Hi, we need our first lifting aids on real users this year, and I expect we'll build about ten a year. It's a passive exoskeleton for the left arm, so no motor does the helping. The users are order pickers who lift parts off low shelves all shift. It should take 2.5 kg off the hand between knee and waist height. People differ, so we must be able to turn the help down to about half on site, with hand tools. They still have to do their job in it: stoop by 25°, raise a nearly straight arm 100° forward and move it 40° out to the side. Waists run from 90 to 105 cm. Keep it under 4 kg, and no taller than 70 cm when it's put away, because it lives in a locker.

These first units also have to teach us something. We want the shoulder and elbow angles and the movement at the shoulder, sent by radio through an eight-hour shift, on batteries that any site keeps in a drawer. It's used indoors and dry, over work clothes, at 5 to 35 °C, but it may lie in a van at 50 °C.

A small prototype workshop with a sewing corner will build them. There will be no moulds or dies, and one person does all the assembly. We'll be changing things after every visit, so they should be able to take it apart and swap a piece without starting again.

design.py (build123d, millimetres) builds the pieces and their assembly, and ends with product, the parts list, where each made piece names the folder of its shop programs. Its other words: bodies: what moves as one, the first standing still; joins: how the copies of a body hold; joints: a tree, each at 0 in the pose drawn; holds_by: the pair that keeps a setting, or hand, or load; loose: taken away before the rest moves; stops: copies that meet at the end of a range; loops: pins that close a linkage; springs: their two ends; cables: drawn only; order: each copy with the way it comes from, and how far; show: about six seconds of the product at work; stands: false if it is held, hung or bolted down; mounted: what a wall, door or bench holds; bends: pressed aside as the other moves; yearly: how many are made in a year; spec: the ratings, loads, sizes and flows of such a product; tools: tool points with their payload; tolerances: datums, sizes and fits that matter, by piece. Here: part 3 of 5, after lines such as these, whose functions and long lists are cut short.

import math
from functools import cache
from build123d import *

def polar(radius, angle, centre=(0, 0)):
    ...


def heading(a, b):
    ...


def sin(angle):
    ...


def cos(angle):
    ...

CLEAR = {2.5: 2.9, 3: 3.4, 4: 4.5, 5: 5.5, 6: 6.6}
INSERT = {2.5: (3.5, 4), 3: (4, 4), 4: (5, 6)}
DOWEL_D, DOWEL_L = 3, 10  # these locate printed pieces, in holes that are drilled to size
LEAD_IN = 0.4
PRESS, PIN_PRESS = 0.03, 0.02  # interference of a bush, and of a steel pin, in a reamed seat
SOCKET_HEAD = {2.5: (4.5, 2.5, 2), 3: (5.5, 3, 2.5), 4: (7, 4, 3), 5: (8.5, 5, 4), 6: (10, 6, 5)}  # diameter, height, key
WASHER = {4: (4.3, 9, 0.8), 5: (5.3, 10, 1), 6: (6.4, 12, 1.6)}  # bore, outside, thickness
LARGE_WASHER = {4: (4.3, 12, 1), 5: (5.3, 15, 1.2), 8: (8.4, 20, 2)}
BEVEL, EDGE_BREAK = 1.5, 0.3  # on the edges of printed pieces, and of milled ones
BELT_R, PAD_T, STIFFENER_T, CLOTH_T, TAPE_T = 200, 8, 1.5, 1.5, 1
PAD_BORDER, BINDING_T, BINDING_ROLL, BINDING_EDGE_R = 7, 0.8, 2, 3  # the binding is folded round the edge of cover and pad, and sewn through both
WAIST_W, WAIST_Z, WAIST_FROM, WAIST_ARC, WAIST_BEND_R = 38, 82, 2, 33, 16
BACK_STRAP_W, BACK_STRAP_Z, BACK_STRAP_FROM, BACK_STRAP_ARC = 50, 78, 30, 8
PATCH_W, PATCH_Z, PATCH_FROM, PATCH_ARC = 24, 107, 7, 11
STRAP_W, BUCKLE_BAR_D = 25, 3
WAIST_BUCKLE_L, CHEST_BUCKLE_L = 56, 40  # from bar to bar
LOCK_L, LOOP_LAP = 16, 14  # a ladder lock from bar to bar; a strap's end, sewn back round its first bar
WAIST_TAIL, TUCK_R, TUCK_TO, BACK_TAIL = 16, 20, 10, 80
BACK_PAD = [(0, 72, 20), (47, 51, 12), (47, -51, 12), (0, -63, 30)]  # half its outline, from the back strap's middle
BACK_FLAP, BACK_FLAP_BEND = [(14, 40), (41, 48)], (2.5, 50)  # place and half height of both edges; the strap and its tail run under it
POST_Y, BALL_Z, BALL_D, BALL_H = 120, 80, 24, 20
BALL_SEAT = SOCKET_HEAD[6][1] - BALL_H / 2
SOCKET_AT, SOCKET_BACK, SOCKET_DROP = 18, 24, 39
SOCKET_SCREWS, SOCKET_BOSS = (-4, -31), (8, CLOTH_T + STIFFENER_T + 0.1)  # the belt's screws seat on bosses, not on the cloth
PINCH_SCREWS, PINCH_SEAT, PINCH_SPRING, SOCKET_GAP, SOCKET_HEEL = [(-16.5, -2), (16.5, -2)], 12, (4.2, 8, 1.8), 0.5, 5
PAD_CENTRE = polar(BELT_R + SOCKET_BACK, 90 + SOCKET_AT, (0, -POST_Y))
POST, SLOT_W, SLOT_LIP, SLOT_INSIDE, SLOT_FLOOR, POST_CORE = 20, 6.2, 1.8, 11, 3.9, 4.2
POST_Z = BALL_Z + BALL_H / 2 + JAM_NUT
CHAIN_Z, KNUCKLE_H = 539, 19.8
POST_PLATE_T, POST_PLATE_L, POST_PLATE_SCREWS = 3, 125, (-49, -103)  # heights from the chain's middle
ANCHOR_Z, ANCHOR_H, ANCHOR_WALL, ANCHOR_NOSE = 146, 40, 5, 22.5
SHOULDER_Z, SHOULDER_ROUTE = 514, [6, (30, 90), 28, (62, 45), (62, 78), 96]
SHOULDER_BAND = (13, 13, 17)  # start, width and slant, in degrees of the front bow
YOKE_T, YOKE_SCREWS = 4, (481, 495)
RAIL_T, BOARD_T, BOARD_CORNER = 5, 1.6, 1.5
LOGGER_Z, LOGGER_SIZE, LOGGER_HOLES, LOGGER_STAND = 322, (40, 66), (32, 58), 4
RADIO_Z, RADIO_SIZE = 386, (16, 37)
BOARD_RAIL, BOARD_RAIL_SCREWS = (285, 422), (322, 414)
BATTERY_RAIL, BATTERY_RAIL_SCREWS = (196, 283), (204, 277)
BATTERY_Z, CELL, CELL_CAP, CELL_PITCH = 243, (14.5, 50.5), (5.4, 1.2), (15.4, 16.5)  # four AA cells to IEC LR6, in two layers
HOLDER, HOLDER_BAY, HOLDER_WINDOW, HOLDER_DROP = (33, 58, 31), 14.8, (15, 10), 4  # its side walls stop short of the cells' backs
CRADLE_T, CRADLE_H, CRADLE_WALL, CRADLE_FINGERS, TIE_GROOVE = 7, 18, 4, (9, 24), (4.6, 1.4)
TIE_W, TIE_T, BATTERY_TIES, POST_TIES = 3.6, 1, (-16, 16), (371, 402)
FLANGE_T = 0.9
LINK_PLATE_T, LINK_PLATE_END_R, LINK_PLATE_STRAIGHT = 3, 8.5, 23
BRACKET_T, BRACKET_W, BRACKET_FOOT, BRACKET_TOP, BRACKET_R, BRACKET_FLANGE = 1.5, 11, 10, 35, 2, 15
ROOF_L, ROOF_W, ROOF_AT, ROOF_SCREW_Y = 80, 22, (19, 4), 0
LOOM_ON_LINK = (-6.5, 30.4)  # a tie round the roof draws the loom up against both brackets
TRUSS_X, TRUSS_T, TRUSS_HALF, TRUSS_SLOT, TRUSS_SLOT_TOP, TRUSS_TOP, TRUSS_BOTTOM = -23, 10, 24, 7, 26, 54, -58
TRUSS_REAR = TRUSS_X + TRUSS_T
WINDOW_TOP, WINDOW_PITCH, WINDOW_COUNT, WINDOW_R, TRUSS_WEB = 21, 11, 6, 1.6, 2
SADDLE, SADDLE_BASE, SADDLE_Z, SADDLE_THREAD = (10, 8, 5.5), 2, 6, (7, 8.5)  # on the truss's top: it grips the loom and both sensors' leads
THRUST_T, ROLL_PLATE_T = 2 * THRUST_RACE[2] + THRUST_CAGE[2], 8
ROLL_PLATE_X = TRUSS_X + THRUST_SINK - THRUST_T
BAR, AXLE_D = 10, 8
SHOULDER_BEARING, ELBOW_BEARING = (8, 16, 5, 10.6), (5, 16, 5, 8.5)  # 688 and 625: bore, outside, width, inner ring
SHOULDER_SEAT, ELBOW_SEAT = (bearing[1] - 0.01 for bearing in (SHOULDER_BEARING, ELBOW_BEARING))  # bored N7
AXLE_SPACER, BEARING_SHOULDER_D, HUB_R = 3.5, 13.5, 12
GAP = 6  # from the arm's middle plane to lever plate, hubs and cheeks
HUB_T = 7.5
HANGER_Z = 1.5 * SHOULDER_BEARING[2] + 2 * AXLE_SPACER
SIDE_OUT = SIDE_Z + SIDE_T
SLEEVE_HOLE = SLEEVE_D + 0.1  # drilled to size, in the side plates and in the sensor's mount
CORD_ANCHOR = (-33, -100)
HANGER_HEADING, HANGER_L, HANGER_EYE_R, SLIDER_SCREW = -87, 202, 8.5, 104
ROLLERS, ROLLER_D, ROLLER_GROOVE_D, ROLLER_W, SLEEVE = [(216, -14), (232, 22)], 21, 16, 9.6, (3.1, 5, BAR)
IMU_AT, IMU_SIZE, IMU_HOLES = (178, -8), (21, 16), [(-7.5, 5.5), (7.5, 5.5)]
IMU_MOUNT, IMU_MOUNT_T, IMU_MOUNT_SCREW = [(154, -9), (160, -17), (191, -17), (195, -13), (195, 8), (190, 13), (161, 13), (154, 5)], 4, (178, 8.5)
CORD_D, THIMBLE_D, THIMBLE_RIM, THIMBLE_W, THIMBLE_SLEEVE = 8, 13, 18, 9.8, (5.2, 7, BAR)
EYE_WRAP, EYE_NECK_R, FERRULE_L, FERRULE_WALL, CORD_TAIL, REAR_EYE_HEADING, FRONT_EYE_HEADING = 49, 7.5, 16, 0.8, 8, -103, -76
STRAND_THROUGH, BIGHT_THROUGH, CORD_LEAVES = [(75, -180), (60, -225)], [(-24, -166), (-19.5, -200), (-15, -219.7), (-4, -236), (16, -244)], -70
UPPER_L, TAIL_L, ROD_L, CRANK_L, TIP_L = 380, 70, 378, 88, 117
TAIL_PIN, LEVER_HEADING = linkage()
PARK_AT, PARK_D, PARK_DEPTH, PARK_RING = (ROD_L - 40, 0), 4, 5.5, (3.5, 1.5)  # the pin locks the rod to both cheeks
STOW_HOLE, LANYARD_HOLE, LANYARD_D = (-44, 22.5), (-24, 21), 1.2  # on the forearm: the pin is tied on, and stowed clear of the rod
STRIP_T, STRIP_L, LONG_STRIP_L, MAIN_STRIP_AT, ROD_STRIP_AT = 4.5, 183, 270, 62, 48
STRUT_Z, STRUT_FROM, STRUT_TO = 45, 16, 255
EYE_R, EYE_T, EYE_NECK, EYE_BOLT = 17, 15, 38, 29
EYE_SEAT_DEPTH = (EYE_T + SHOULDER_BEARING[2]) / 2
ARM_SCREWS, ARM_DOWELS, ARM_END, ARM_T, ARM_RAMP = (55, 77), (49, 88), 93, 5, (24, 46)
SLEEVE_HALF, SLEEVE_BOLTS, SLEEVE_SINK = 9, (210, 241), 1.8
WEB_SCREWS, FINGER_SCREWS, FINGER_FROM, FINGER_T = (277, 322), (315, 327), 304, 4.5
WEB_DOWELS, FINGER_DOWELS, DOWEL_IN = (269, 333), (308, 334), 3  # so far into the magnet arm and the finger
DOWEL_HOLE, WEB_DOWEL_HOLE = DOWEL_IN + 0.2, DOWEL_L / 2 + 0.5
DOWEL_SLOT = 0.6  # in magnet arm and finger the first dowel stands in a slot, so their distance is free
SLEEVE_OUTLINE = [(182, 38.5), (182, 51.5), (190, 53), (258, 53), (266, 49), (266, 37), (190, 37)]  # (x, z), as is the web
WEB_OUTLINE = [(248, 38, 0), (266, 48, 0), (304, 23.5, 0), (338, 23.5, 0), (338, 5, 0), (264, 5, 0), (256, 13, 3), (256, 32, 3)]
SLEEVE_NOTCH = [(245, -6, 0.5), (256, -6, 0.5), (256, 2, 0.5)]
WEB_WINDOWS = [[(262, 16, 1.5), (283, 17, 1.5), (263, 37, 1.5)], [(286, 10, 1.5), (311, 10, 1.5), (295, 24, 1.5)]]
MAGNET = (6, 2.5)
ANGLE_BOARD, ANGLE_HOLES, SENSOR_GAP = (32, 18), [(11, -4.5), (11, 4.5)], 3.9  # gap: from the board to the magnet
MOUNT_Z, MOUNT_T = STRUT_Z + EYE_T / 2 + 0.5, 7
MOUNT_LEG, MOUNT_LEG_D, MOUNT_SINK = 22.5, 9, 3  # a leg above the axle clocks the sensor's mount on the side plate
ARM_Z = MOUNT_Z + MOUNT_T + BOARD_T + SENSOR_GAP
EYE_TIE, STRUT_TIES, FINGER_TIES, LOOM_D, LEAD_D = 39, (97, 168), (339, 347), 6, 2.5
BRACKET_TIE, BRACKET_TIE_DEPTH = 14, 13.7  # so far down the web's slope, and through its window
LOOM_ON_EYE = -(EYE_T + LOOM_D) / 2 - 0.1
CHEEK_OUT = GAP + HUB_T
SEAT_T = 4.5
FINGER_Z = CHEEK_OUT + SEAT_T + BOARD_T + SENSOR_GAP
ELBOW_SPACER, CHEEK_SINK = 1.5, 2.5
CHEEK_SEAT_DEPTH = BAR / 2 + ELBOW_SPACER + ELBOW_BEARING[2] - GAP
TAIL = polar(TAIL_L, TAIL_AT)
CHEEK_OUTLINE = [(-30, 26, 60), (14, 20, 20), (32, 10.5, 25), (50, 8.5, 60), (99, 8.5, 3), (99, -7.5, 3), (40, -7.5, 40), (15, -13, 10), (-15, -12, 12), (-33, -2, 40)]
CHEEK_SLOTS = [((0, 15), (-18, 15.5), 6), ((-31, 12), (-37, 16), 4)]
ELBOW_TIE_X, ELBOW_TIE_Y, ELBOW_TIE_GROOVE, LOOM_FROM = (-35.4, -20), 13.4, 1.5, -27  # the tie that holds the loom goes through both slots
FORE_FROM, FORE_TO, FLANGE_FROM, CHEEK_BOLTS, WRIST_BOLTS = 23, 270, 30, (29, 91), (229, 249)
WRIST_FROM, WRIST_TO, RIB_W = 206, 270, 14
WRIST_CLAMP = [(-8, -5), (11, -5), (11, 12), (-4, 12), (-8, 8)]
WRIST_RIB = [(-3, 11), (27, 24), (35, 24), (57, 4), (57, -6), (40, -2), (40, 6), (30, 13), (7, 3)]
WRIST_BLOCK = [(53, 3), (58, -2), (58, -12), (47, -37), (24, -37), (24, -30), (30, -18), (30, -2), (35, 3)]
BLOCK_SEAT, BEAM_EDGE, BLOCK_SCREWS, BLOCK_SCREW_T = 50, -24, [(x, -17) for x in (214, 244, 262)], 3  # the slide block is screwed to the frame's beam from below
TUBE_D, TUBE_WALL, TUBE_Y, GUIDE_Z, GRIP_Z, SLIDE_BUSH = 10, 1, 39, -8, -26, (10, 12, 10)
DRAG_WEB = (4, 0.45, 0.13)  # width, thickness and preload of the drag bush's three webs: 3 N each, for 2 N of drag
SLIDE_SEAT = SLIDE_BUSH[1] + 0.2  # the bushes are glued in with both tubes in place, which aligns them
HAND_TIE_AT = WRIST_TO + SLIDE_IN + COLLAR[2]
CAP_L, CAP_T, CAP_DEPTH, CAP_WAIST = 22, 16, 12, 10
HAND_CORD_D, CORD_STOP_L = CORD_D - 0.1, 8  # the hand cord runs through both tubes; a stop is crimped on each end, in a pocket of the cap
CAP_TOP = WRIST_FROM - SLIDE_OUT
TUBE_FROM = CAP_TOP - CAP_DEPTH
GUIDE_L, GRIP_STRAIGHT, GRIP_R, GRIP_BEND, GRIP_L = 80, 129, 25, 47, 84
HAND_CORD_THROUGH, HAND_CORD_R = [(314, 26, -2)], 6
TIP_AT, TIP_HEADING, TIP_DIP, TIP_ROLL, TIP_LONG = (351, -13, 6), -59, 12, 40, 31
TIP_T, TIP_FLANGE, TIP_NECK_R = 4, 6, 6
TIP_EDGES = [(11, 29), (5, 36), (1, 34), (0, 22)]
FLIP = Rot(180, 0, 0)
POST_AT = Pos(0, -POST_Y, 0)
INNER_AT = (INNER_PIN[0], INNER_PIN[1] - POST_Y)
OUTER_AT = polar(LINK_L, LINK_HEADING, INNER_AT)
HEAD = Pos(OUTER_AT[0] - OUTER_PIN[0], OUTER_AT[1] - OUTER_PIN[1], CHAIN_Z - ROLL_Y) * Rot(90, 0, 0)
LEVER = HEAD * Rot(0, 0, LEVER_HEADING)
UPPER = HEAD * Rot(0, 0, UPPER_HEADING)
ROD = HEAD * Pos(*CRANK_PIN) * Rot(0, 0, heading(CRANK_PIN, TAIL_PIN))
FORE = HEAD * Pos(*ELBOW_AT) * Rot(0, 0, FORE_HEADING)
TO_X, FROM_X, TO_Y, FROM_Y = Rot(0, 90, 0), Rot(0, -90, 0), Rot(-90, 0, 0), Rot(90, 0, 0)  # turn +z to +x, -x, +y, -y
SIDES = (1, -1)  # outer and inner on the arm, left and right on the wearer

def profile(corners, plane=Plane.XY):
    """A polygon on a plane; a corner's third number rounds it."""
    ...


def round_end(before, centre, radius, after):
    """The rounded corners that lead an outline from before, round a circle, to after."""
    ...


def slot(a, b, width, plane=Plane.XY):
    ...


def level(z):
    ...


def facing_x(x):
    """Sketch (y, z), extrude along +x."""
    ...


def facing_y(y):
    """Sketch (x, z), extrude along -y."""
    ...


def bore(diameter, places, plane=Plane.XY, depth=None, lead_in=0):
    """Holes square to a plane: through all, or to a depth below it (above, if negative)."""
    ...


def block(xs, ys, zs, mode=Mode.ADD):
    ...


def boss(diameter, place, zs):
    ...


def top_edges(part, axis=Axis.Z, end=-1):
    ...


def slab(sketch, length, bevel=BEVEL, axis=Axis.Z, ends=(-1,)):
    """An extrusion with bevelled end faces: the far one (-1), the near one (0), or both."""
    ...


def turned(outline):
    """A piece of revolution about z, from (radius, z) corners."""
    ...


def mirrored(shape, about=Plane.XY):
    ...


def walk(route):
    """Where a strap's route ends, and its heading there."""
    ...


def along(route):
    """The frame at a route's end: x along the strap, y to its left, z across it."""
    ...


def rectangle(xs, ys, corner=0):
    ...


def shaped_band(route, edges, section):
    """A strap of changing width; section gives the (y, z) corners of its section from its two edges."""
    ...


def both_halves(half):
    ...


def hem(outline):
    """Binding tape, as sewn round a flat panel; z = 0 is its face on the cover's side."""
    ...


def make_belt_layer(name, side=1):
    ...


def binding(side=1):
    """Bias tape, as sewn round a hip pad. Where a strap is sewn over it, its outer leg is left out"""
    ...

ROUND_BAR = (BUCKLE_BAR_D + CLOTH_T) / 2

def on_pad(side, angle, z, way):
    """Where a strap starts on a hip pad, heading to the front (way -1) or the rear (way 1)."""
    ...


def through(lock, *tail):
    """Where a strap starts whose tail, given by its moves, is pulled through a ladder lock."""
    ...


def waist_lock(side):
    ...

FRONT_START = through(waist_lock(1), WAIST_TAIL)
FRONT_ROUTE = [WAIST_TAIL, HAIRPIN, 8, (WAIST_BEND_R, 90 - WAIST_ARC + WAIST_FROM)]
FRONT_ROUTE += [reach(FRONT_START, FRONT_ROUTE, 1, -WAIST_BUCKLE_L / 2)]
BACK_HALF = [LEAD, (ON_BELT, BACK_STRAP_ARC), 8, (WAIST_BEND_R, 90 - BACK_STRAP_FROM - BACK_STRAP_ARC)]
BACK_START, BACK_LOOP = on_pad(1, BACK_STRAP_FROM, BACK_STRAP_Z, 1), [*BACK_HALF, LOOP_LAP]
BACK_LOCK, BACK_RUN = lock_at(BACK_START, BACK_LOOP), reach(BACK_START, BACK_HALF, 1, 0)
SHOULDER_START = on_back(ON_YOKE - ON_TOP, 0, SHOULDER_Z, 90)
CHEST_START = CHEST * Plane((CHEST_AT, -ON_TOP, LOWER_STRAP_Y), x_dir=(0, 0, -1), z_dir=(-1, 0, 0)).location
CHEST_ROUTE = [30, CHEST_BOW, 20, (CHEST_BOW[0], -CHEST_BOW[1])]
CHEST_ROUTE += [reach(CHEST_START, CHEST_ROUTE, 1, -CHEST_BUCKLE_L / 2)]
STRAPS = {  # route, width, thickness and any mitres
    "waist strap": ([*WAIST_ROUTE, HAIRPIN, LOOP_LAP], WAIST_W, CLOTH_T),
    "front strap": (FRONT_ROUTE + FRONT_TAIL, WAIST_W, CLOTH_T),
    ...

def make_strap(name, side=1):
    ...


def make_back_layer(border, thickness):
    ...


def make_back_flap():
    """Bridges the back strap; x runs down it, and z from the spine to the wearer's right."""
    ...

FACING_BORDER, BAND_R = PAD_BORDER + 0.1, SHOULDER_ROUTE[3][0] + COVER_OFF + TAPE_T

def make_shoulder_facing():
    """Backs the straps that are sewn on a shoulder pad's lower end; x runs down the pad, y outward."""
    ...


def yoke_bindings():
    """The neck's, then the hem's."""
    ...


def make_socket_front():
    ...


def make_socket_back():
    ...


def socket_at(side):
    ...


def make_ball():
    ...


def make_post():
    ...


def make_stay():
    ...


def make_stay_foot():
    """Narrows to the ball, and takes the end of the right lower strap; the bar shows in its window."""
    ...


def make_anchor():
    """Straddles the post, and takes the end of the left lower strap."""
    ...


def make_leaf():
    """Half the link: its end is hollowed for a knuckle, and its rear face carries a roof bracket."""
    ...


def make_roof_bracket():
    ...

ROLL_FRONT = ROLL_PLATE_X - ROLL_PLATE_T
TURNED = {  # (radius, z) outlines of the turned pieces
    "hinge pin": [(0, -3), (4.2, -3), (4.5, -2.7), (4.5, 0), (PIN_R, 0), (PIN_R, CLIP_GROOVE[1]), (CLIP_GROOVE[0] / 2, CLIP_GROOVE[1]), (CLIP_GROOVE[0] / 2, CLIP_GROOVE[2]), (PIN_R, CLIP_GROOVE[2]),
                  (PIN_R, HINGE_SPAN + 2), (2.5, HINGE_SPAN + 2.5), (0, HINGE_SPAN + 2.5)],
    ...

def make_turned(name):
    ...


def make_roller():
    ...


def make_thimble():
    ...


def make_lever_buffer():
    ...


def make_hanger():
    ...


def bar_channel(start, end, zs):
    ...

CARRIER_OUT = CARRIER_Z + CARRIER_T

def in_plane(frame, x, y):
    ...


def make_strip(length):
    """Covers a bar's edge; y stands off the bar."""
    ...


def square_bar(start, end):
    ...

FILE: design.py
def make_strut():
    with BuildPart() as part:
        square_bar(STRUT_FROM, STRUT_TO)
        bore(4, [(x, 0) for x in ARM_SCREWS])
        bore(DOWEL_D - PIN_PRESS, [(x, 0) for x in ARM_DOWELS])
        bore(CLEAR[3], [(EYE_BOLT, 0)], Plane.XZ)
        bore(CLEAR[4], [(x, 0) for x in SLEEVE_BOLTS], Plane.XZ)
    return part.part


def make_strut_eye():
    half = EYE_T / 2
    with BuildPart() as part:
        with BuildSketch(level(-half)) as outline:
            Circle(EYE_R)
            Rectangle(EYE_NECK, EYE_T, align=(Align.MIN, Align.CENTER))
            fillet(outline.vertices().filter_by_position(Axis.X, 1, EYE_R), 6)
        extrude(amount=EYE_T)
        chamfer(top_edges(part) + top_edges(part, end=0), 1)
        bar_channel(STRUT_FROM, EYE_NECK + 1, (-BAR / 2 - 0.25, BAR / 2 + 0.25))
        bore(SHOULDER_SEAT, [(0, 0)], level(-half), -EYE_SEAT_DEPTH, LEAD_IN)
        bore(BEARING_SHOULDER_D, [(0, 0)])
        bore(CLEAR[3], [(EYE_BOLT, 0)], Plane.XZ)
    return part.part


def make_strut_bracket():
    with BuildPart() as part:
        add(slab(profile(SLEEVE_OUTLINE, facing_y(-SLEEVE_HALF)), 2 * SLEEVE_HALF, BEVEL, Axis.Y, (-1,)))
        extrude(profile(WEB_OUTLINE, facing_y(BAR / 2)), SLEEVE_HALF + BAR / 2)
        for window in WEB_WINDOWS:
            extrude(profile(window, Plane.XZ), SLEEVE_HALF, both=True, mode=Mode.SUBTRACT)
        extrude(profile(SLEEVE_NOTCH, level(SLEEVE_OUTLINE[2][1])), -0.8, mode=Mode.SUBTRACT)
        bar_channel(0, STRUT_TO + 0.3, (STRUT_Z - BAR / 2 - 0.2, STRUT_Z + BAR / 2 + 0.2))
        bore(CLEAR[4], [(x, STRUT_Z) for x in SLEEVE_BOLTS], Plane.XZ)
        bore(BUTTON_HEAD[4][0] + 0.6, [(x, STRUT_Z) for x in SLEEVE_BOLTS], facing_y(-SLEEVE_HALF), SLEEVE_SINK)
        bore(INSERT[4][0], [(x, 0) for x in WEB_SCREWS], level(BAR / 2), -7.5)
        bore(DOWEL_D, [(x, 0) for x in WEB_DOWELS], level(BAR / 2), -WEB_DOWEL_HOLE)
        bore(DOWEL_D, [(x, 0) for x in FINGER_DOWELS], level(FINGER_Z), DOWEL_L - DOWEL_IN)
        bore(INSERT[3][0], [(x, 0) for x in FINGER_SCREWS], level(FINGER_Z), 5.5)
    return part.part


def dowel_seats(places, face):
    """A slot for the first dowel, and a hole for the second."""
    extrude(slot(*[(places[0] + way * DOWEL_SLOT / 2, 0) for way in SIDES], DOWEL_D, face), DOWEL_HOLE, mode=Mode.SUBTRACT)
    bore(DOWEL_D, [(places[1], 0)], face, -DOWEL_HOLE)


def make_magnet_arm():
    foot, (top, low) = STRUT_Z + BAR / 2, ARM_RAMP
    with BuildPart() as part:
        side = [(ARM_END, foot), (low, foot), (top, ARM_Z), (-7, ARM_Z), (-7, ARM_Z + ARM_T), (top + 2, ARM_Z + ARM_T), (low + 2, foot + ARM_T), (ARM_END, foot + ARM_T)]
        add(slab(profile(side, facing_y(-BAR / 2)), BAR, 0.8, Axis.Y, (0, -1)))
        bore(CLEAR[4], [(x, 0) for x in ARM_SCREWS])
        dowel_seats(ARM_DOWELS, level(foot))
        bore(MAGNET[0] + 0.1, [(0, 0)], level(ARM_Z), -MAGNET[1])
    return part.part


def make_finger():
    with BuildPart() as part:
        add(slab(slot((FINGER_FROM + (BAR + 1) / 2, 0), (UPPER_L, 0), BAR + 1), FINGER_T, 1))
        bore(CLEAR[3], [(x, 0) for x in FINGER_SCREWS])
        dowel_seats(FINGER_DOWELS, Plane.XY)
        bore(MAGNET[0] + 0.1, [(UPPER_L, 0)], depth=-MAGNET[1])
    return part.part


def sensor_bed(margin, thickness):
    x, y = ANGLE_BOARD[0] / 2 + margin, ANGLE_BOARD[1] / 2 + margin
    return slab(profile([(x, y, 4), (-x, y, 4), (-x, -y, 4), (x, -y, 4)]), thickness, 1.2)


def make_shoulder_mount():
    """Centred on the axle's end sleeve, and screwed to the side plate by its leg."""
    leg = (-MOUNT_LEG, 0)
    with BuildPart() as part:
        add(sensor_bed(2.5, MOUNT_T))
        extrude(slot((0, 0), leg, MOUNT_LEG_D), MOUNT_T)
        boss(MOUNT_LEG_D, leg, (SIDE_OUT - MOUNT_Z, 0))
        bore(SLEEVE_HOLE, [(0, 0)], depth=-MOUNT_T, lead_in=LEAD_IN)
        bore(CLEAR[3], [leg])
        bore(SOCKET_HEAD[3][0] + 0.4, [leg], level(MOUNT_T), MOUNT_SINK)
        bore(INSERT[2.5][0], ANGLE_HOLES)
    return part.part


def make_elbow_seat():
    with BuildPart() as part:
        add(sensor_bed(1.5, SEAT_T))
        bore(10, [(0, 0)])
        bore(CLEAR[2.5], ANGLE_HOLES)
    return part.part


# ---------------------------------------------------------------- forearm

PARK_HOLE = in_plane(FORE.inverse() * ROD, *PARK_AT)
PIN_HOLES = [PARK_HOLE, STOW_HOLE]


def make_cheek(side):
    outline = CHEEK_OUTLINE + round_end(CHEEK_OUTLINE[-1], TAIL, 7.5, CHEEK_OUTLINE[0])
    end, outside = CHEEK_OUTLINE[4][0], level(CHEEK_OUT)
    with BuildPart() as part:
        add(slab(profile(outline, level(GAP)), HUB_T))
        if side > 0:
            for a, b, width in CHEEK_SLOTS:
                extrude(slot(a, b, width, outside), -HUB_T, mode=Mode.SUBTRACT)
            chamfer([edge for wire in part.faces().sort_by(Axis.Z)[-1].inner_wires() for edge in wire.edges()], 0.8)
        block((FORE_FROM, end - 3), (-BAR / 2, BAR / 2 - 0.5), (BAR / 2, GAP))
        block((FLANGE_FROM, end - 3), (0, BAR / 2 + 1), (BAR / 2, GAP))
        with BuildSketch(level(GAP)):  # a flange under the forearm bar
            add(profile(outline))
            with Locations((FLANGE_FROM, BAR / 2 + 0.3)):
                Rectangle(end - 3 - FLANGE_FROM, 2 * BAR, align=Align.MIN, mode=Mode.INTERSECT)
        extrude(amount=0.25 - GAP)
        bore(ELBOW_SEAT, [(0, 0)], level(GAP), -CHEEK_SEAT_DEPTH, LEAD_IN)
        bore(BEARING_SHOULDER_D, [(0, 0)])
        bore(5.3, [TAIL])
        bore(CLEAR[4], [(x, 0) for x in CHEEK_BOLTS])
        if side > 0:
            bore(9.5, [TAIL], outside, 2)
            bore(8.2, [(x, 0) for x in CHEEK_BOLTS], outside, CHEEK_SINK)
            bore(PARK_D + 0.3, PIN_HOLES, level(GAP), -PARK_DEPTH)
            block((ELBOW_TIE_X[0] - 1.2, ELBOW_TIE_X[1] + 1.2), (ELBOW_TIE_Y - 0.2, ELBOW_TIE_Y + TIE_W + 0.2), (GAP, GAP + ELBOW_TIE_GROOVE), Mode.SUBTRACT)
            bore(INSERT[2.5][0], ANGLE_HOLES, outside, 5.5)
        else:
            bore(PARK_D + 0.3, PIN_HOLES)
            bore(PARK_RING[0] + 2 * PARK_RING[1], PIN_HOLES, level(GAP), -PARK_RING[1])
            bore(LANYARD_D + 0.8, [LANYARD_HOLE])
            bore(4.5, [LANYARD_HOLE], level(GAP), -4)  # for its knot
    return part.part if side > 0 else mirrored(part.part)


def make_forearm_bar():
    with BuildPart() as part:
        square_bar(FORE_FROM, FORE_TO)
        bore(CLEAR[4], [(x, 0) for x in CHEEK_BOLTS])
        bore(CLEAR[4], [(x, 0) for x in WRIST_BOLTS], Plane.XZ)
    return part.part


def block_section():
    """The wrist's underside, less a rebate for the frame's beam."""
    with BuildSketch() as sketch:
        add(profile(WRIST_BLOCK))
        with Locations((BLOCK_SEAT, BEAM_EDGE - 0.2)):
            Rectangle(BAR, 4 * BAR, align=Align.MIN, mode=Mode.SUBTRACT)
    return sketch.sketch


def make_wrist_frame():
    with BuildPart() as part:
        for section in (WRIST_CLAMP, WRIST_BLOCK):
            add(slab(profile(section, facing_x(WRIST_FROM)), WRIST_TO - WRIST_FROM, 2, Axis.X, (0, -1)))
        for x in (WRIST_FROM, WRIST_TO - RIB_W):
            add(slab(profile(WRIST_RIB, facing_x(x)), RIB_W, 2.5, Axis.X, (0, -1)))
        extrude(facing_x(WRIST_FROM) * block_section(), WRIST_TO - WRIST_FROM, dir=(1, 0, 0), mode=Mode.SUBTRACT)
        block((WRIST_FROM, WRIST_TO), (0, BLOCK_SEAT + BAR), (BEAM_EDGE, BEAM_EDGE - BAR), Mode.SUBTRACT)
        bar_channel(0, WRIST_TO + 1, (-BAR, BAR / 2 + 0.2))
        bore(CLEAR[4], [(x, 0) for x in WRIST_BOLTS], facing_y(-BAR), 2.2 * BAR)
        bore(CLEAR[3], BLOCK_SCREWS, facing_y(BLOCK_SEAT), BAR)
        bore(BUTTON_HEAD[3][0] + 0.6, BLOCK_SCREWS, facing_y(BLOCK_SEAT + BLOCK_SCREW_T), BAR)
    return part.part


def make_slide_block():
    half = (WRIST_TO - WRIST_FROM) / 2
    with BuildPart() as part:
        for x in (WRIST_FROM, WRIST_FROM + half):  # the bevels of both lengths meet in a seam
            add(slab(facing_x(x) * block_section(), half, 0.8, Axis.X, (0, -1)))
        block((WRIST_FROM + RIB_W, WRIST_TO - RIB_W), (TUBE_Y - 12, TUBE_Y + 6), (GUIDE_Z - 3, 5), Mode.SUBTRACT)
        bore(TUBE_D + 0.8, [(TUBE_Y, GUIDE_Z), (TUBE_Y, GRIP_Z)], Plane.YZ)
        bore(SLIDE_SEAT, [(TUBE_Y, GUIDE_Z), (TUBE_Y, GRIP_Z)], facing_x(WRIST_FROM), -SLIDE_BUSH[2], LEAD_IN)
        bore(SLIDE_SEAT, [(TUBE_Y, GRIP_Z)], facing_x(WRIST_TO), SLIDE_BUSH[2], LEAD_IN)
        bore(INSERT[3][0], BLOCK_SCREWS, facing_y(BLOCK_SEAT), -6)
    return part.part


GRIP_ROUTE = [GRIP_STRAIGHT, (GRIP_R, -GRIP_BEND), GRIP_L]
GRIP_END = Pos(TUBE_FROM, TUBE_Y, GRIP_Z) * along(GRIP_ROUTE)


def tube(route, diameter, wall=0):
    with BuildPart() as part:
        with BuildLine() as path:
            for k, move in enumerate(route):
                at, way = walk(route[:k])
                JernArc(at, polar(1, way), *move) if isinstance(move, tuple) else Line(at, polar(move, way, at))
        with BuildSketch(Plane.YZ):
            Circle(diameter / 2)
            if wall:
                Circle(diameter / 2 - wall, mode=Mode.SUBTRACT)
        sweep(path=path.wire())
    return part.part


def make_grip():
    return tube(GRIP_ROUTE, TUBE_D, TUBE_WALL)


def make_guide_tube():
    return tube([GUIDE_L], TUBE_D, TUBE_WALL)


def make_end_cap():
    ends = [(TUBE_Y, GUIDE_Z), (TUBE_Y, GRIP_Z)]
    with BuildPart() as part:
        with BuildSketch(facing_x(CAP_TOP - CAP_L)) as outline:
            with Locations(*ends):
                Circle(CAP_T / 2)
            add(slot(*ends, CAP_WAIST))
            fillet(outline.vertices().filter_by(lambda v: abs(abs(v.X - TUBE_Y) - CAP_WAIST / 2) < 1e-3), 4)
        extrude(amount=CAP_L)
        chamfer(top_edges(part, Axis.X, 0), 1.7)
        bore(TUBE_D + 0.3, ends, facing_x(CAP_TOP), CAP_DEPTH, LEAD_IN)
        bore(CORD_D + 0.2, ends, facing_x(TUBE_FROM), CAP_L, lead_in=1)
        bore(TUBE_D + 0.3, ends, facing_x(CAP_TOP - CAP_L), -CORD_STOP_L)
    return part.part


TIP_R_MID, TIP_GAP = (CORD_D + TIP_T) / 2, 0.4
TIP_NECK = math.degrees(math.acos((TIP_NECK_R + (TIP_T + TIP_GAP) / 2) / (TIP_NECK_R + TIP_R_MID)))
TIP_HALF = [TIP_FLANGE, (TIP_NECK_R, -TIP_NECK), (TIP_R_MID, 90 + TIP_NECK)]
TIP_ROUTE, TIP_OUTLINE = TIP_HALF + TIP_HALF[::-1], TIP_EDGES + TIP_EDGES[-2::-1]
TIP_AXIS = (along(TIP_HALF) * Pos(0, TIP_R_MID)).position


def make_hook_tip():
    """The yellow pad; the hand cord runs along z, through TIP_AXIS."""
    return shaped_band(TIP_ROUTE, TIP_OUTLINE, lambda *ends: rectangle((-TIP_T / 2, TIP_T / 2), ends))


# ---------------------------------------------------------------- electronics; x across the post, y up, z to the rear

LOGGER_SCREWS = [(x * LOGGER_HOLES[0] / 2, y * LOGGER_HOLES[1] / 2) for x in SIDES for y in SIDES]


def rail(span, screws):
    with BuildPart() as part:
        extrude(profile([(-POST / 2, span[0], 4), (POST / 2, span[0], 4), (POST / 2, span[1], 2), (-POST / 2, span[1], 2)]), RAIL_T)
        bore(CLEAR[4], [(0, y) for y in screws])
    return part.part


def make_board_rail():
    places = [(x, LOGGER_Z + y) for x, y in LOGGER_SCREWS]
    with BuildPart() as part:
        add(rail(BOARD_RAIL, BOARD_RAIL_SCREWS))
        for a, b in zip(places[:2], places[2:]):
            extrude(slot(a, b, 9), RAIL_T)
        for place in places:
            boss(7, place, (RAIL_T, RAIL_T + LOGGER_STAND))
        bore(INSERT[2.5][0], places, level(RAIL_T + LOGGER_STAND), 5.5)
    return part.part


def make_battery_rail():
    """Two split fingers on each side cradle the holder; its ties pass between them, and through grooves under the floor."""
    half, (near, far), (groove, deep) = HOLDER[0] / 2, CRADLE_FINGERS, TIE_GROOVE
    with BuildPart() as part:
        add(rail(BATTERY_RAIL, BATTERY_RAIL_SCREWS))
        block((-half - CRADLE_WALL, half + CRADLE_WALL), (BATTERY_Z - far, BATTERY_Z + far), (0, CRADLE_H))
        block((-half - 0.2, half + 0.2), BATTERY_RAIL, (CRADLE_T, CRADLE_H), Mode.SUBTRACT)
        block((-2 * half, 2 * half), (BATTERY_Z - near, BATTERY_Z + near), (CRADLE_T, CRADLE_H), Mode.SUBTRACT)
        for y in BATTERY_TIES:
            tie = (BATTERY_Z + y - groove / 2, BATTERY_Z + y + groove / 2)
            block((-half, half), tie, (0, deep), Mode.SUBTRACT)
            for way in SIDES:
                block((way * half, 2 * way * half), tie, (0, CRADLE_H), Mode.SUBTRACT)
    return part.part


def bare_board(size, holes):
    with BuildPart() as part:
        with BuildSketch():
            RectangleRounded(*size, BOARD_CORNER)
        extrude(amount=BOARD_T)
        bore(2.7, holes)
    return part.part


def make_angle_board():
    return bare_board(ANGLE_BOARD, ANGLE_HOLES)


def make_logger_board():
    return bare_board(LOGGER_SIZE, LOGGER_SCREWS)


# ---------------------------------------------------------------- bought parts

BUTTON_HEAD = {3: (5.7, 1.65, 2), 4: (7.6, 2.2, 2.5), 5: (9.5, 2.75, 3), 6: (10.5, 3.3, 4)}  # diameter, height, key
SHOULDER_HEAD = {5: (9, 4, 2.5, 4, 8), 8: (13, 5.5, 4, 6, 11)}  # and the thread's size and length
CHEESE_HEAD = {4: (7, 2.6, 1.2)}  # diameter, height, slot
NUT = {3: (5.5, 2.4, 4), 4: (7, 3.2, 5), 5: (8, 4.7, 6.2), 6: (10, 5.2, 7)}  # flats, height, height with nylon ring
THIN_NUT = {4: 2, 5: 2.5}


def fastener(outline, key, top):
    with BuildPart() as part:
        add(turned(outline))
        with BuildSketch(level(top)):
            RegularPolygon(key / 2, 6, major_radius=False)
        extrude(amount=-0.55 * key, mode=Mode.SUBTRACT)
    return part.part


def shank(d, length):
    return [(0, -length), (0.4 * d, -length), (d / 2, 0.1 * d - length)]


@cache
def socket_screw(d, length):
    head, high, key = SOCKET_HEAD[d]
    return fastener([*shank(d, length), (d / 2, 0), (head / 2, 0), (head / 2, 0.9 * high), (0.45 * head, high), (0, high)], key, high)


@cache
def button_screw(d, length):
    head, high, key = BUTTON_HEAD[d]
    return fastener([*shank(d, length), (d / 2, 0), (head / 2, 0), (head / 2, 0.15 * high), (0.45 * head, 0.4 * high), (0.65 * key, high), (0, high)], key, high)


@cache
def countersunk_screw(d, length):
    return fastener([*shank(d, length), (d / 2, -0.62 * d), (1.12 * d, 0), (0, 0)], 0.6 * d, 0)


@cache
def set_screw(d, length):
    return fastener([(0, -length), (0.3 * d, -length), (d / 2, 0.2 * d - length), (d / 2, 0), (0, 0)], d / 2, 0)


@cache
def slotted_screw(d, length):
    head, high, cut = CHEESE_HEAD[d]
    with BuildPart() as part:
        add(turned([*shank(d, length), (d / 2, 0), (head / 2, 0), (head / 2, 0.85 * high), (0.45 * head, high), (0, high)]))
        block((-head, head), (-cut / 2, cut / 2), (high / 2, high), Mode.SUBTRACT)
    return part.part


@cache
def shoulder_screw(d, shoulder):
    head, high, key, m, thread = SHOULDER_HEAD[d]
    body = d / 2 - 0.015
    return fastener([*shank(m, shoulder + thread), (m / 2, -shoulder), (body, -shoulder), (body, 0), (head / 2, 0), (head / 2, high - 0.4), (head / 2 - 0.4, high), (0, high)], key, high)


@cache
def nut(d, locking=True, thin=False):
    flats, high, tall = NUT[d]
    with BuildPart() as part:
        with BuildSketch():
            RegularPolygon(flats / 2, 6, major_radius=False)
        extrude(amount=THIN_NUT[d] if thin else high)
        if locking:
            with Locations((0, 0, high)):
                Cone(0.47 * flats, 0.4 * flats, tall - high, align=(Align.CENTER, Align.CENTER, Align.MIN))
        bore(d, [(0, 0)])
    return part.part


@cache
def ring(inside, outside, length, start=0):
    return turned([(inside / 2, start), (outside / 2, start), (outside / 2, start + length), (inside / 2, start + length)])


def washer(d):
    return ring(*WASHER[d])


def dowel(d, length):
    return turned([(0, 0), (0.4 * d, 0), (d / 2, 0.1 * d), (d / 2, length - 0.1 * d), (0.4 * d, length), (0, length)])


def o_ring(inside, cord):
    with BuildPart() as part:
        Torus((inside + cord) / 2, cord / 2)
    return part.part


def insert(d):
    return ring(d, *INSERT[d], -INSERT[d][1])


def inner_ring(bearing):
    return ring(bearing[0], bearing[3], bearing[2])


def outer_ring(bearing):
    return ring(bearing[3] + 0.4, bearing[1], bearing[2])


@cache
def flanged_bush(inside, outside, flange, length):
    bore_r = inside / 2 + 0.02
    return turned([(bore_r, FLANGE_T), (flange / 2, FLANGE_T), (flange / 2, 0), (outside / 2, 0), (outside / 2, FLANGE_T - length), (bore_r, FLANGE_T - length)])


def plain_bush(inside, outside, length, play=0.08):
    return ring(inside + play, outside, length)


def drag_bush():
    """Three thin webs between two rims bow in against the tube."""
    (inside, outside, length), (width, thick, preload) = SLIDE_BUSH, DRAG_WEB
    free, bowed = inside / 2 + 0.075, inside / 2 - preload
    web = [(free, 1), (bowed, length / 2), (free, length - 1)]
    with BuildPart() as part:
        for start in (0, length - 1):
            add(ring(2 * free, outside, 1, start))
        with BuildPart(mode=Mode.PRIVATE) as one:
            revolve(profile(web + [(r + thick, z) for r, z in web[::-1]], Plane.XZ), Axis.Z, math.degrees(width / free))
        with PolarLocations(0, 3):
            add(one.part)
    return part.part


@cache
def e_clip():
    with BuildPart() as part:
        add(ring(4, 9, 0.7))
        extrude(profile([(0, -1.6), (5, -2.6), (5, 2.6), (0, 1.6)]), 0.7, mode=Mode.SUBTRACT)
    return part.part


@cache
def slot_nut():
    """For the 6 mm slot of the 20 x 20 profile; z = 0 is the post's face, y runs along the slot."""
    with BuildPart() as part:
        extrude(profile([(-5, -SLOT_LIP), (5, -SLOT_LIP), (5, -3.3), (3.2, -5.1), (-3.2, -5.1), (-5, -3.3)], Plane.XZ), 5, both=True)
        bore(4, [(0, 0)])
    return part.part


@cache
def buckle(length, width):
    """A side-release buckle, shut; its bars lie along z."""
    with BuildPart() as part:
        extrude(profile([(x * (length / 2 + 3), z * (width / 2 + 4), 3) for x, z in ((1, 1), (-1, 1), (-1, -1), (1, -1))], Plane.XZ), 4.5, both=True)
        for way in SIDES:
            block((way * (length / 2 - 5), way * length), (-5, 5), (-width / 2 - 0.5, width / 2 + 0.5), Mode.SUBTRACT)
            boss(BUCKLE_BAR_D, (way * length / 2, 0), (-width / 2 - 1, width / 2 + 1))
            extrude(slot((-length / 8, way * (width / 2 + 2)), (length / 8, way * (width / 2 + 2)), 8, Plane.XZ), 5, both=True, mode=Mode.SUBTRACT)
    return part.part


@cache
def ladder_lock(width):
    """A strap is sewn round its first bar; the other is pulled through round the second, and locks under its tab."""
    rail, thick = width / 2 + 0.5, BUCKLE_BAR_D + 2 * CLOTH_T
    with BuildPart() as part:
        for way in SIDES:
            extrude(slot((-LOCK_L / 2 - 1, 0), (LOCK_L / 2 + 5, 0), thick, level(way * rail)), way * 3.5)
            boss(BUCKLE_BAR_D, (way * LOCK_L / 2, 0), (-rail, rail))
        block((-1.5, 1.5), (-thick / 2, thick / 2), (-rail, rail))
        block((LOCK_L / 2 + 3.5, LOCK_L / 2 + 7), (-1.4, 1.4), (-rail, rail))
    return part.part


def cable_tie(corners):
    """Drawn tight round an outline in the xy plane; its head sits at the first corner."""
    with BuildPart() as part:
        with BuildSketch():
            add(profile(corners))
            offset(amount=TIE_T)
            middle = [sum(c[k] for c in corners) / len(corners) for k in (0, 1)]
            with Locations(Pos(*polar(2.2, heading(middle, corners[0]), corners[0]))):
                Rectangle(4, 4.5, rotation=heading(middle, corners[0]))
            add(profile(corners), mode=Mode.SUBTRACT)
        extrude(amount=TIE_W)
    return part.part


def tie_saddle():
    """A screw-on mount; the tie runs along x through both its walls."""
    length, width, height = SADDLE
    with BuildPart() as part:
        block((-length / 2, length / 2), (-width / 2, width / 2), (0, height))
        block((1.5 - length / 2, length / 2 - 1.5), (-width, width), (SADDLE_BASE, height), Mode.SUBTRACT)
        block((-length, length), (-TIE_W / 2 - 0.3, TIE_W / 2 + 0.3), (SADDLE_BASE, SADDLE_BASE + TIE_T), Mode.SUBTRACT)
        with Locations((0, 0, SADDLE_BASE)):
            CounterSinkHole(CLEAR[3] / 2, 1.12 * 3, counter_sink_angle=90)
    return part.part


LOOP_R = (THIMBLE_D + CORD_D) / 2
EYE_LEG, FERRULE_FROM = (LOOP_R + EYE_NECK_R) * cos(EYE_WRAP) - EYE_NECK_R, (LOOP_R + EYE_NECK_R) * sin(EYE_WRAP)
EYE_END = (FERRULE_FROM + FERRULE_L, EYE_LEG)
CORD_SPLIT = polar((ROLLER_GROOVE_D + CORD_D) / 2 + 0.1, CORD_LEAVES, polar(math.hypot(*ROLLERS[1]), HANGER_HEADING + heading((0, 0), ROLLERS[1])))
REAR_EYE = Pos(*polar(TIP_L, LEVER_HEADING)) * Rot(0, 0, REAR_EYE_HEADING)
FRONT_EYE = Pos(*CORD_ANCHOR) * Rot(0, 0, FRONT_EYE_HEADING) * FLIP


@cache
def cord_eye():
    """The cord's turn round a thimble, from its short tail to where it leaves the ferrule along x."""
    route = [CORD_TAIL + FERRULE_L, (EYE_NECK_R, EYE_WRAP), (LOOP_R, -180 - 2 * EYE_WRAP), (EYE_NECK_R, EYE_WRAP), FERRULE_L]
    with BuildPart() as part:
        with Locations(Pos(EYE_END[0] + CORD_TAIL, -EYE_LEG) * Rot(0, 0, 180)):
            add(tube(route, CORD_D))
    return part.part


@cache
def ferrule():
    with BuildPart() as part:
        for width, mode in ((CORD_D + 2 * FERRULE_WALL, Mode.ADD), (CORD_D, Mode.SUBTRACT)):
            extrude(slot((-EYE_LEG, 0), (EYE_LEG, 0), width, facing_x(FERRULE_FROM)), FERRULE_L, mode=mode)
    return part.part

@cache
def cord_run(rear):
    """From an eye to the rear roller: the strand down from the lever, or the bight round both rollers."""
    eye, way, through = (REAR_EYE, REAR_EYE_HEADING, STRAND_THROUGH) if rear else (FRONT_EYE, FRONT_EYE_HEADING, BIGHT_THROUGH)
    start = (eye * Pos(*EYE_END)).position
    with BuildPart() as part:
        with BuildLine() as path:
            Spline(start, *through, CORD_SPLIT, tangents=[polar(1, way), polar(1, CORD_LEAVES + (-90 if rear else 90))])
        with BuildSketch(Plane(start, z_dir=path.line % 0)):
            Circle(CORD_D / 2)
        sweep(path=path.wire())
    return part.part


HOOK_TIP = Pos(*TIP_AT) * Rot(0, 0, TIP_HEADING) * Rot(0, TIP_DIP, 0)


def hand_cord():
    """Runs from the cap through the guide tube, round the back of the hand, and back through the grip."""
    start, end = ((CAP_TOP - CAP_L, TUBE_Y, z) for z in (GUIDE_Z, GRIP_Z))
    tied, bend = (HAND_TIE_AT + 5, TUBE_Y, GUIDE_Z), (TUBE_FROM + GRIP_STRAIGHT, TUBE_Y, GRIP_Z)
    tip, grip = [(HOOK_TIP * Pos(x, 0)).position for x in (0, TIP_LONG + HAND_CORD_R)], [(GRIP_END * Pos(x, 0)).position for x in (HAND_CORD_R + 3, -GRIP_L)]
    with BuildPart() as part:
        with BuildLine() as path:
            Line(start, tied)
            Spline(tied, *HAND_CORD_THROUGH, tip[0], tangents=[(1, 0, 0), tip[1] - tip[0]])
            FilletPolyline(*tip, *grip, radius=HAND_CORD_R)
            TangentArc(grip[1], bend, tangent=grip[1] - grip[0])
            Line(bend, end)
        with BuildSketch(Plane(start, z_dir=(1, 0, 0))):
            Circle(HAND_CORD_D / 2)
        sweep(path=path.wire())
    return part.part


def imu_module():
    with BuildPart() as part:
        block((-IMU_SIZE[0] / 2, IMU_SIZE[0] / 2), (-IMU_SIZE[1] / 2, IMU_SIZE[1] / 2), (0, BOARD_T))
        block((-2, 2), (-2, 2), (BOARD_T, BOARD_T + 1))
        block((-1.5, 1.5), (4, 5.6), (BOARD_T, BOARD_T + 1.2))
        bore(3, IMU_HOLES)
        bore(1, [((k - 3.5) * 2.54, 1.5 - IMU_SIZE[1] / 2) for k in range(8)])
    return part.part


def radio_module():
    with BuildPart() as part:
        block((-RADIO_SIZE[0] / 2, RADIO_SIZE[0] / 2), (-RADIO_SIZE[1] / 2, RADIO_SIZE[1] / 2), (0, BOARD_T))
        block((-6.5, 6.5), (-12, 13), (BOARD_T, BOARD_T + 2))
    return part.part


CELLS = [(across * CELL_PITCH[0] / 2, layer * CELL_PITCH[1] / 2, across * layer) for layer in SIDES for across in SIDES]  # x, z and the way of the plus pole


def battery_holder():
    """Open to front and rear, with a window at each cell; the contacts in its ends join the cells in series"""
    (width, length, depth), (window, window_depth) = HOLDER, HOLDER_WINDOW
    with BuildPart() as part:
        Box(width, length, depth)
        fillet(part.edges().filter_by(Axis.Y), 1)
        for x, z, _ in CELLS:
            face = math.copysign(depth / 2, z)
            extrude(slot((x, z), (x, 2 * face), HOLDER_BAY, facing_y(CELL[1] / 2)), CELL[1], mode=Mode.SUBTRACT)
            block((x, 3 * x), (-window / 2, window / 2), (face, face - math.copysign(window_depth, z)), Mode.SUBTRACT)
            block((-width, width), (-CELL[1] / 2, CELL[1] / 2), (face, face - math.copysign(HOLDER_DROP, z)), Mode.SUBTRACT)
    return part.part


@cache
def battery():
    (diameter, length), (cap, cap_h) = CELL, CELL_CAP
    return turned([(0, -length / 2), (diameter / 2, -length / 2), (diameter / 2, length / 2 - cap_h), (cap / 2, length / 2 - cap_h), (cap / 2, length / 2), (0, length / 2)])


# ---------------------------------------------------------------- assembly

BACK = Plane((POST / 2, -POST_Y, 0), x_dir=(0, 1, 0), z_dir=(1, 0, 0)).location
POST_SIDE = Plane((0, -POST_Y - POST / 2, 0), x_dir=(1, 0, 0), z_dir=(0, -1, 0)).location
FRONT = Plane((-POST / 2, 0, 0), x_dir=(0, -1, 0), z_dir=(-1, 0, 0)).location
LEFT_PAD, RIGHT_PAD = Pos(PAD_CENTRE[0], PAD_CENTRE[1]), Pos(PAD_CENTRE[0], -PAD_CENTRE[1])
PINS = [Pos(*pin, CHAIN_Z) for pin in (INNER_AT, OUTER_AT)]
SHOULDER_BOARD = HEAD * Pos(0, 0, MOUNT_Z + MOUNT_T) * Rot(0, 0, -90)
ELBOW_BOARD = FORE * Pos(0, 0, CHEEK_OUT + SEAT_T)
LOGGER = BACK * Pos(0, LOGGER_Z, RAIL_T + LOGGER_STAND)
IMU_Z = CARRIER_OUT + IMU_MOUNT_T
PLATE_SCREWS = [CHAIN_Z + z for z in POST_PLATE_SCREWS]
RAIL_SCREWS = [*BOARD_RAIL_SCREWS, *BATTERY_RAIL_SCREWS]
CORD_ENDS = [(HEAD, CORD_ANCHOR), (LEVER, (TIP_L, 0))]
BEARING_W = SHOULDER_BEARING[2]
ELBOW_STACK = BAR / 2 + ELBOW_SPACER
WAIST_END = FRONT_START * along(FRONT_ROUTE) * Pos(WAIST_BUCKLE_L / 2, ROUND_BAR)
CHEST_END = CHEST_START * along(CHEST_ROUTE) * Pos(CHEST_BUCKLE_L / 2, ROUND_BAR)
LUMBAR = Plane((BACK_START * along([*BACK_HALF, BACK_RUN]) * Pos(0, CLOTH_T / 2)).position, x_dir=(0, -1, 0), z_dir=(-1, 0, 0)).location
FLAP_START = LUMBAR * Plane((0, BACK_FLAP[1][1], -CLOTH_T / 2), x_dir=(0, -1, 0), z_dir=(-1, 0, 0)).location
BAND_AT = SHOULDER_START * along([*SHOULDER_ROUTE[:3], (SHOULDER_ROUTE[3][0], SHOULDER_BAND[0])]) * Pos(0, SHOULDER_ROUTE[3][0]) * Rot(0, 0, -90)
HOLDER_AT = BACK * Pos(0, BATTERY_Z, CRADLE_T + HOLDER[2] / 2)
THRUST_AT = (ROLL_PLATE_X, ROLL_FRONT - THRUST_T)
ON_TRUSS, LOOM_ON_SADDLE = HEAD * Pos(TRUSS_X + TRUSS_T / 2, TRUSS_TOP, SADDLE_Z), (0, SADDLE_BASE + TIE_T + LOOM_D / 2 + 0.1)
WEB_SLOPE = heading(*WEB_OUTLINE[1:3])
ON_WEB = UPPER * Plane.XZ.location * Pos(*polar(BRACKET_TIE, WEB_SLOPE, WEB_OUTLINE[1])) * Rot(0, 0, WEB_SLOPE)  # x down the slope, y off it, z to the front
LOOM_ON_WEB = (LOOM_D / 2 + 0.2, 5)
LEAD_ON_HANGER, LEAD_ON_TRUSS = (-10.4, 21), (-19, TRUSS_HALF + LEAD_D / 2 + 0.1)  # the inertial module's lead is tied to both


def at(frame, place, z, side=1):
    """On a face of a link, z from its middle plane, pointing away from that plane."""
    return frame * Pos(*place, side * z) * (Pos() if side > 0 else FLIP)


def across(frame, x, y, z):
    """On an edge of a link, pointing away from its middle line."""
    return frame * Pos(x, y, z) * (TO_Y if y > 0 else FROM_Y)


def upright(frame, origin, toward):
    """For a bent bracket that rises from origin and turns toward a direction."""
    return frame * Plane(origin, x_dir=(0, 0, 1), z_dir=Vector(0, 0, 1).cross(Vector(toward))).location


if __name__ == "__main__":
    socket_front, socket_back, ball, leaf = make_socket_front(), make_socket_back(), make_ball(), make_leaf()
    roof_bracket, hanger, roller, angle_board, strip = make_roof_bracket(), make_hanger(), make_roller(), make_angle_board(), make_strip(STRIP_L)
    thimble, strap, turning = make_thimble(), {name: make_strap(name) for name in STRAPS}, {name: make_turned(name) for name in TURNED}
    shoulder_facing, lever_buffer, locating_dowel = make_shoulder_facing(), make_lever_buffer(), dowel(DOWEL_D, DOWEL_L)
    neck_binding, hem_binding = yoke_bindings()
    magnet = turned([(0, 0), (MAGNET[0] / 2, 0), (MAGNET[0] / 2, MAGNET[1]), (0, MAGNET[1])])
    loom_tie = cable_tie([(-5, 5), (-11, 2.5, 2), (-11, -2.5, 2), (-5, -5), (5, -5), (5, 5)])
    post_tie = cable_tie([(-POST / 2, RAIL_T), (-RADIO_SIZE[0] / 2, RAIL_T + BOARD_T), (RADIO_SIZE[0] / 2, RAIL_T + BOARD_T), (POST / 2, RAIL_T),
                          (POST / 2 + LOOM_D + 0.2, -6, 2), (POST / 2 + LOOM_D + 0.2, -10, 2), (POST / 2, -POST), (-POST / 2, -POST)])
    (far, near), under, over = ELBOW_TIE_X, GAP + ELBOW_TIE_GROOVE, CHEEK_OUT + LOOM_D + 0.3
    elbow_tie = cable_tie([(LOOM_FROM - 2, over), (far, CHEEK_OUT), (far, under), (near, under), (near, CHEEK_OUT), (LOOM_FROM + 2, over)])
    holder_half, holder_top = HOLDER[0] / 2, CRADLE_T + HOLDER[2]
    tie_half = [(holder_half, TIE_GROOVE[1]), (holder_half, holder_top - HOLDER_DROP), ((CELL_PITCH[0] + CELL[0]) / 2 - 2, holder_top, 3)]
    battery_tie = cable_tie([(-holder_half, CRADLE_H - 4), *[(-x, *rest) for x, *rest in tie_half[1:]], *tie_half[::-1], (-holder_half, TIE_GROOVE[1])])
    finger_half, finger_top = (BAR + 1) / 2, FINGER_Z + FINGER_T
    finger_tie = cable_tie([(finger_half, finger_top), (-4.5, finger_top + 7.5, 2), (-9.5, finger_top + 6.5, 2), (-9.5, finger_top + 2, 2), (-finger_half, FINGER_Z), (finger_half, FINGER_Z)])
    hand_tie = cable_tie([polar(CORD_D / 2 + 0.1, angle, (0, GUIDE_Z)) for angle in range(0, 181, 30)] + [polar(TUBE_D / 2 + 0.4, angle, (0, GRIP_Z)) for angle in range(180, 361, 30)])
    loom_r, lead_r = LOOM_D / 2 + 0.1, LEAD_D / 2 + 0.1
    eye_tie = cable_tie([(-5, -5), (5, -5), (5, 5), (-5, 5), *round_end((-5, 5), (LOOM_ON_EYE, 0), loom_r, (-5, -5))])
    web_front, web_rear = (0, SLEEVE_HALF), (0, -BAR / 2)
    bracket_tie = cable_tie([web_rear, *round_end(web_rear, LOOM_ON_WEB, loom_r, web_front), web_front, (-BRACKET_TIE_DEPTH, SLEEVE_HALF), (-BRACKET_TIE_DEPTH, -BAR / 2)])
    walls, floor = [(way * SADDLE[0] / 2, SADDLE[2]) for way in SIDES], SADDLE_BASE + TIE_T
    saddle_tie = cable_tie([walls[0], *round_end(walls[0], LOOM_ON_SADDLE, loom_r, walls[1]), walls[1], (walls[1][0], floor), (walls[0][0], floor)])
    (roof_front, roof_rear), roof_top = (ROOF_AT[1] + way * ROOF_W / 2 for way in (-1, 1)), BRACKET_TOP + LINK_PLATE_T
    roof_tie = cable_tie([(roof_front, roof_top), *round_end((roof_front, roof_top), LOOM_ON_LINK, loom_r, (roof_rear, BRACKET_TOP)), (roof_rear, BRACKET_TOP), (roof_rear, roof_top)])
    inner_edge, outer_edge = (-BAR / 2, HANGER_Z), (-BAR / 2, HANGER_Z + BAR)
    hanger_tie = cable_tie([(BAR / 2, HANGER_Z + BAR), outer_edge, *round_end(outer_edge, LEAD_ON_HANGER, lead_r, inner_edge), inner_edge, (BAR / 2, HANGER_Z)])
    chord, flank = TRUSS_HALF - TRUSS_WEB, (LEAD_ON_TRUSS[0] + 3, TRUSS_HALF)
    truss_tie = cable_tie([(TRUSS_X, TRUSS_HALF), (TRUSS_X, chord), (TRUSS_REAR, chord), (TRUSS_REAR, TRUSS_HALF), flank, *round_end(flank, LEAD_ON_TRUSS, lead_r, (TRUSS_X, TRUSS_HALF))])

    assembly = Compound(children=[
        LEFT_PAD * make_belt_layer("belt stiffener"),  # Left stiffener-1
        RIGHT_PAD * make_belt_layer("belt stiffener", -1),  # Right stiffener-1
        LEFT_PAD * make_belt_layer("hip pad"),  # Left hip pad-1
        RIGHT_PAD * make_belt_layer("hip pad", -1),  # Right hip pad-1
        LEFT_PAD * make_belt_layer("belt cover"),  # Left belt cover-1
        RIGHT_PAD * make_belt_layer("belt cover", -1),  # Right belt cover-1
        LEFT_PAD * binding(),  # Left binding-1
        RIGHT_PAD * binding(-1),  # Right binding-1
        LEFT_PAD * make_belt_layer("flap"),  # Left flap-1
        RIGHT_PAD * make_belt_layer("flap", -1),  # Right flap-1
        LEFT_PAD * make_belt_layer("rear backing"),  # Left rear backing-1
        RIGHT_PAD * make_belt_layer("rear backing", -1),  # Right rear backing-1
        LEFT_PAD * make_belt_layer("front backing"),  # Left front backing-1
        RIGHT_PAD * make_belt_layer("front backing", -1),  # Right front backing-1
        LEFT_PAD * make_belt_layer("rear tape"),  # Left rear tape-1
        RIGHT_PAD * make_belt_layer("rear tape", -1),  # Right rear tape-1
        LEFT_PAD * make_belt_layer("front tape"),  # Left front tape-1
        RIGHT_PAD * make_belt_layer("front tape", -1),  # Right front tape-1
        *[on_pad(s, WAIST_FROM, WAIST_Z, -1) * strap["waist strap"] for s in SIDES],  # Waist strap
        *[on_pad(s, PATCH_FROM, PATCH_Z, 1) * strap["belt patch"] for s in SIDES],  # Belt patch
        BACK_START * strap["back loop"],  # Back loop-1
        BACK_LOCK * ladder_lock(BACK_STRAP_W),  # Back adjuster-1
        through(BACK_LOCK, BACK_TAIL) * strap["back strap"],  # Back strap-1
        LUMBAR * Pos(0, 0, 2 * TAPE_T) * make_back_layer(BINDING_ROLL, PAD_T),  # Back pad-1
        LUMBAR * Pos(0, 0, TAPE_T) * make_back_layer(BINDING_ROLL, TAPE_T),  # Back cover-1
        LUMBAR * make_back_layer(FACING_BORDER, TAPE_T),  # Back facing-1
        LUMBAR * hem(both_halves(BACK_PAD)),  # Back binding-1
        FLAP_START * make_back_flap(),  # Back flap-1
        *[waist_lock(s) * ladder_lock(WAIST_W) for s in SIDES],  # Waist adjuster
        *[through(waist_lock(s), WAIST_TAIL) * strap["front strap"] for s in SIDES],  # Front strap
        WAIST_END * buckle(WAIST_BUCKLE_L, WAIST_W),  # Waist buckle-1
        *[socket_at(s) * socket_back for s in SIDES],  # Socket back
        *[socket_at(s) * socket_front for s in SIDES],  # Socket front
        *[socket_at(s) * Pos(x, -SOCKET_GAP, z) * TO_Y * insert(4) for s in SIDES for x, z in PINCH_SCREWS],  # Socket insert
        *[socket_at(s) * Pos(x, PINCH_SEAT, z) * TO_Y * ring(*PINCH_SPRING) for s in SIDES for x, z in PINCH_SCREWS],  # Pinch spring
        *[socket_at(s) * Pos(x, PINCH_SEAT + PINCH_SPRING[2], z) * TO_Y * socket_screw(4, 20) for s in SIDES for x, z in PINCH_SCREWS],  # Pinch screw
        *[socket_at(s) * Pos(0, SOCKET_BACK + SOCKET_BOSS[1], z) * TO_Y * insert(4) for s in SIDES for z in SOCKET_SCREWS],  # Belt insert
        *[socket_at(s) * Pos(0, SOCKET_BACK + SOCKET_BOSS[1], z) * TO_Y * ring(*LARGE_WASHER[4]) for s in SIDES for z in SOCKET_SCREWS],  # Socket washer
        *[socket_at(s) * Pos(0, SOCKET_BACK + SOCKET_BOSS[1] + LARGE_WASHER[4][2], z) * TO_Y * button_screw(4, 8) for s in SIDES for z in SOCKET_SCREWS],  # Socket screw
        POST_AT * Pos(0, 0, POST_Z) * make_post(),  # Post-1
        Pos(0, POST_Y, POST_Z) * make_stay(),  # Stay-1
        *[Pos(0, -s * POST_Y, BALL_Z) * ball for s in SIDES],  # Ball
        *[Pos(0, -s * POST_Y, BALL_Z + BALL_H / 2) * FLIP * turning["ball sleeve"] for s in SIDES],  # Ball sleeve
        *[Pos(0, -s * POST_Y, BALL_Z + BALL_SEAT) * washer(6) for s in SIDES],  # Ball washer
        *[Pos(0, -s * POST_Y, BALL_Z + BALL_SEAT) * FLIP * socket_screw(6, 35) for s in SIDES],  # Ball screw
        *[Pos(0, -s * POST_Y, BALL_Z + BALL_H / 2) * nut(6, False) for s in SIDES],  # Ball nut
        *[BACK * Pos(0, z) * slot_nut() for z in PLATE_SCREWS + RAIL_SCREWS],  # Slot nut
        *[POST_SIDE * Pos(0, z) * slot_nut() for z in [*PLATE_SCREWS, ANCHOR_Z]],  # Slot nut
        *[FRONT * Pos(POST_Y, z) * slot_nut() for z in YOKE_SCREWS],  # Slot nut
        POST_AT * Pos(0, 0, ANCHOR_Z) * make_anchor(),  # Post anchor-1
        POST_SIDE * Pos(0, ANCHOR_Z, ANCHOR_WALL) * button_screw(4, 10),  # Post anchor screw-1
        Pos(0, POST_Y) * make_stay_foot(),  # Stay foot-1
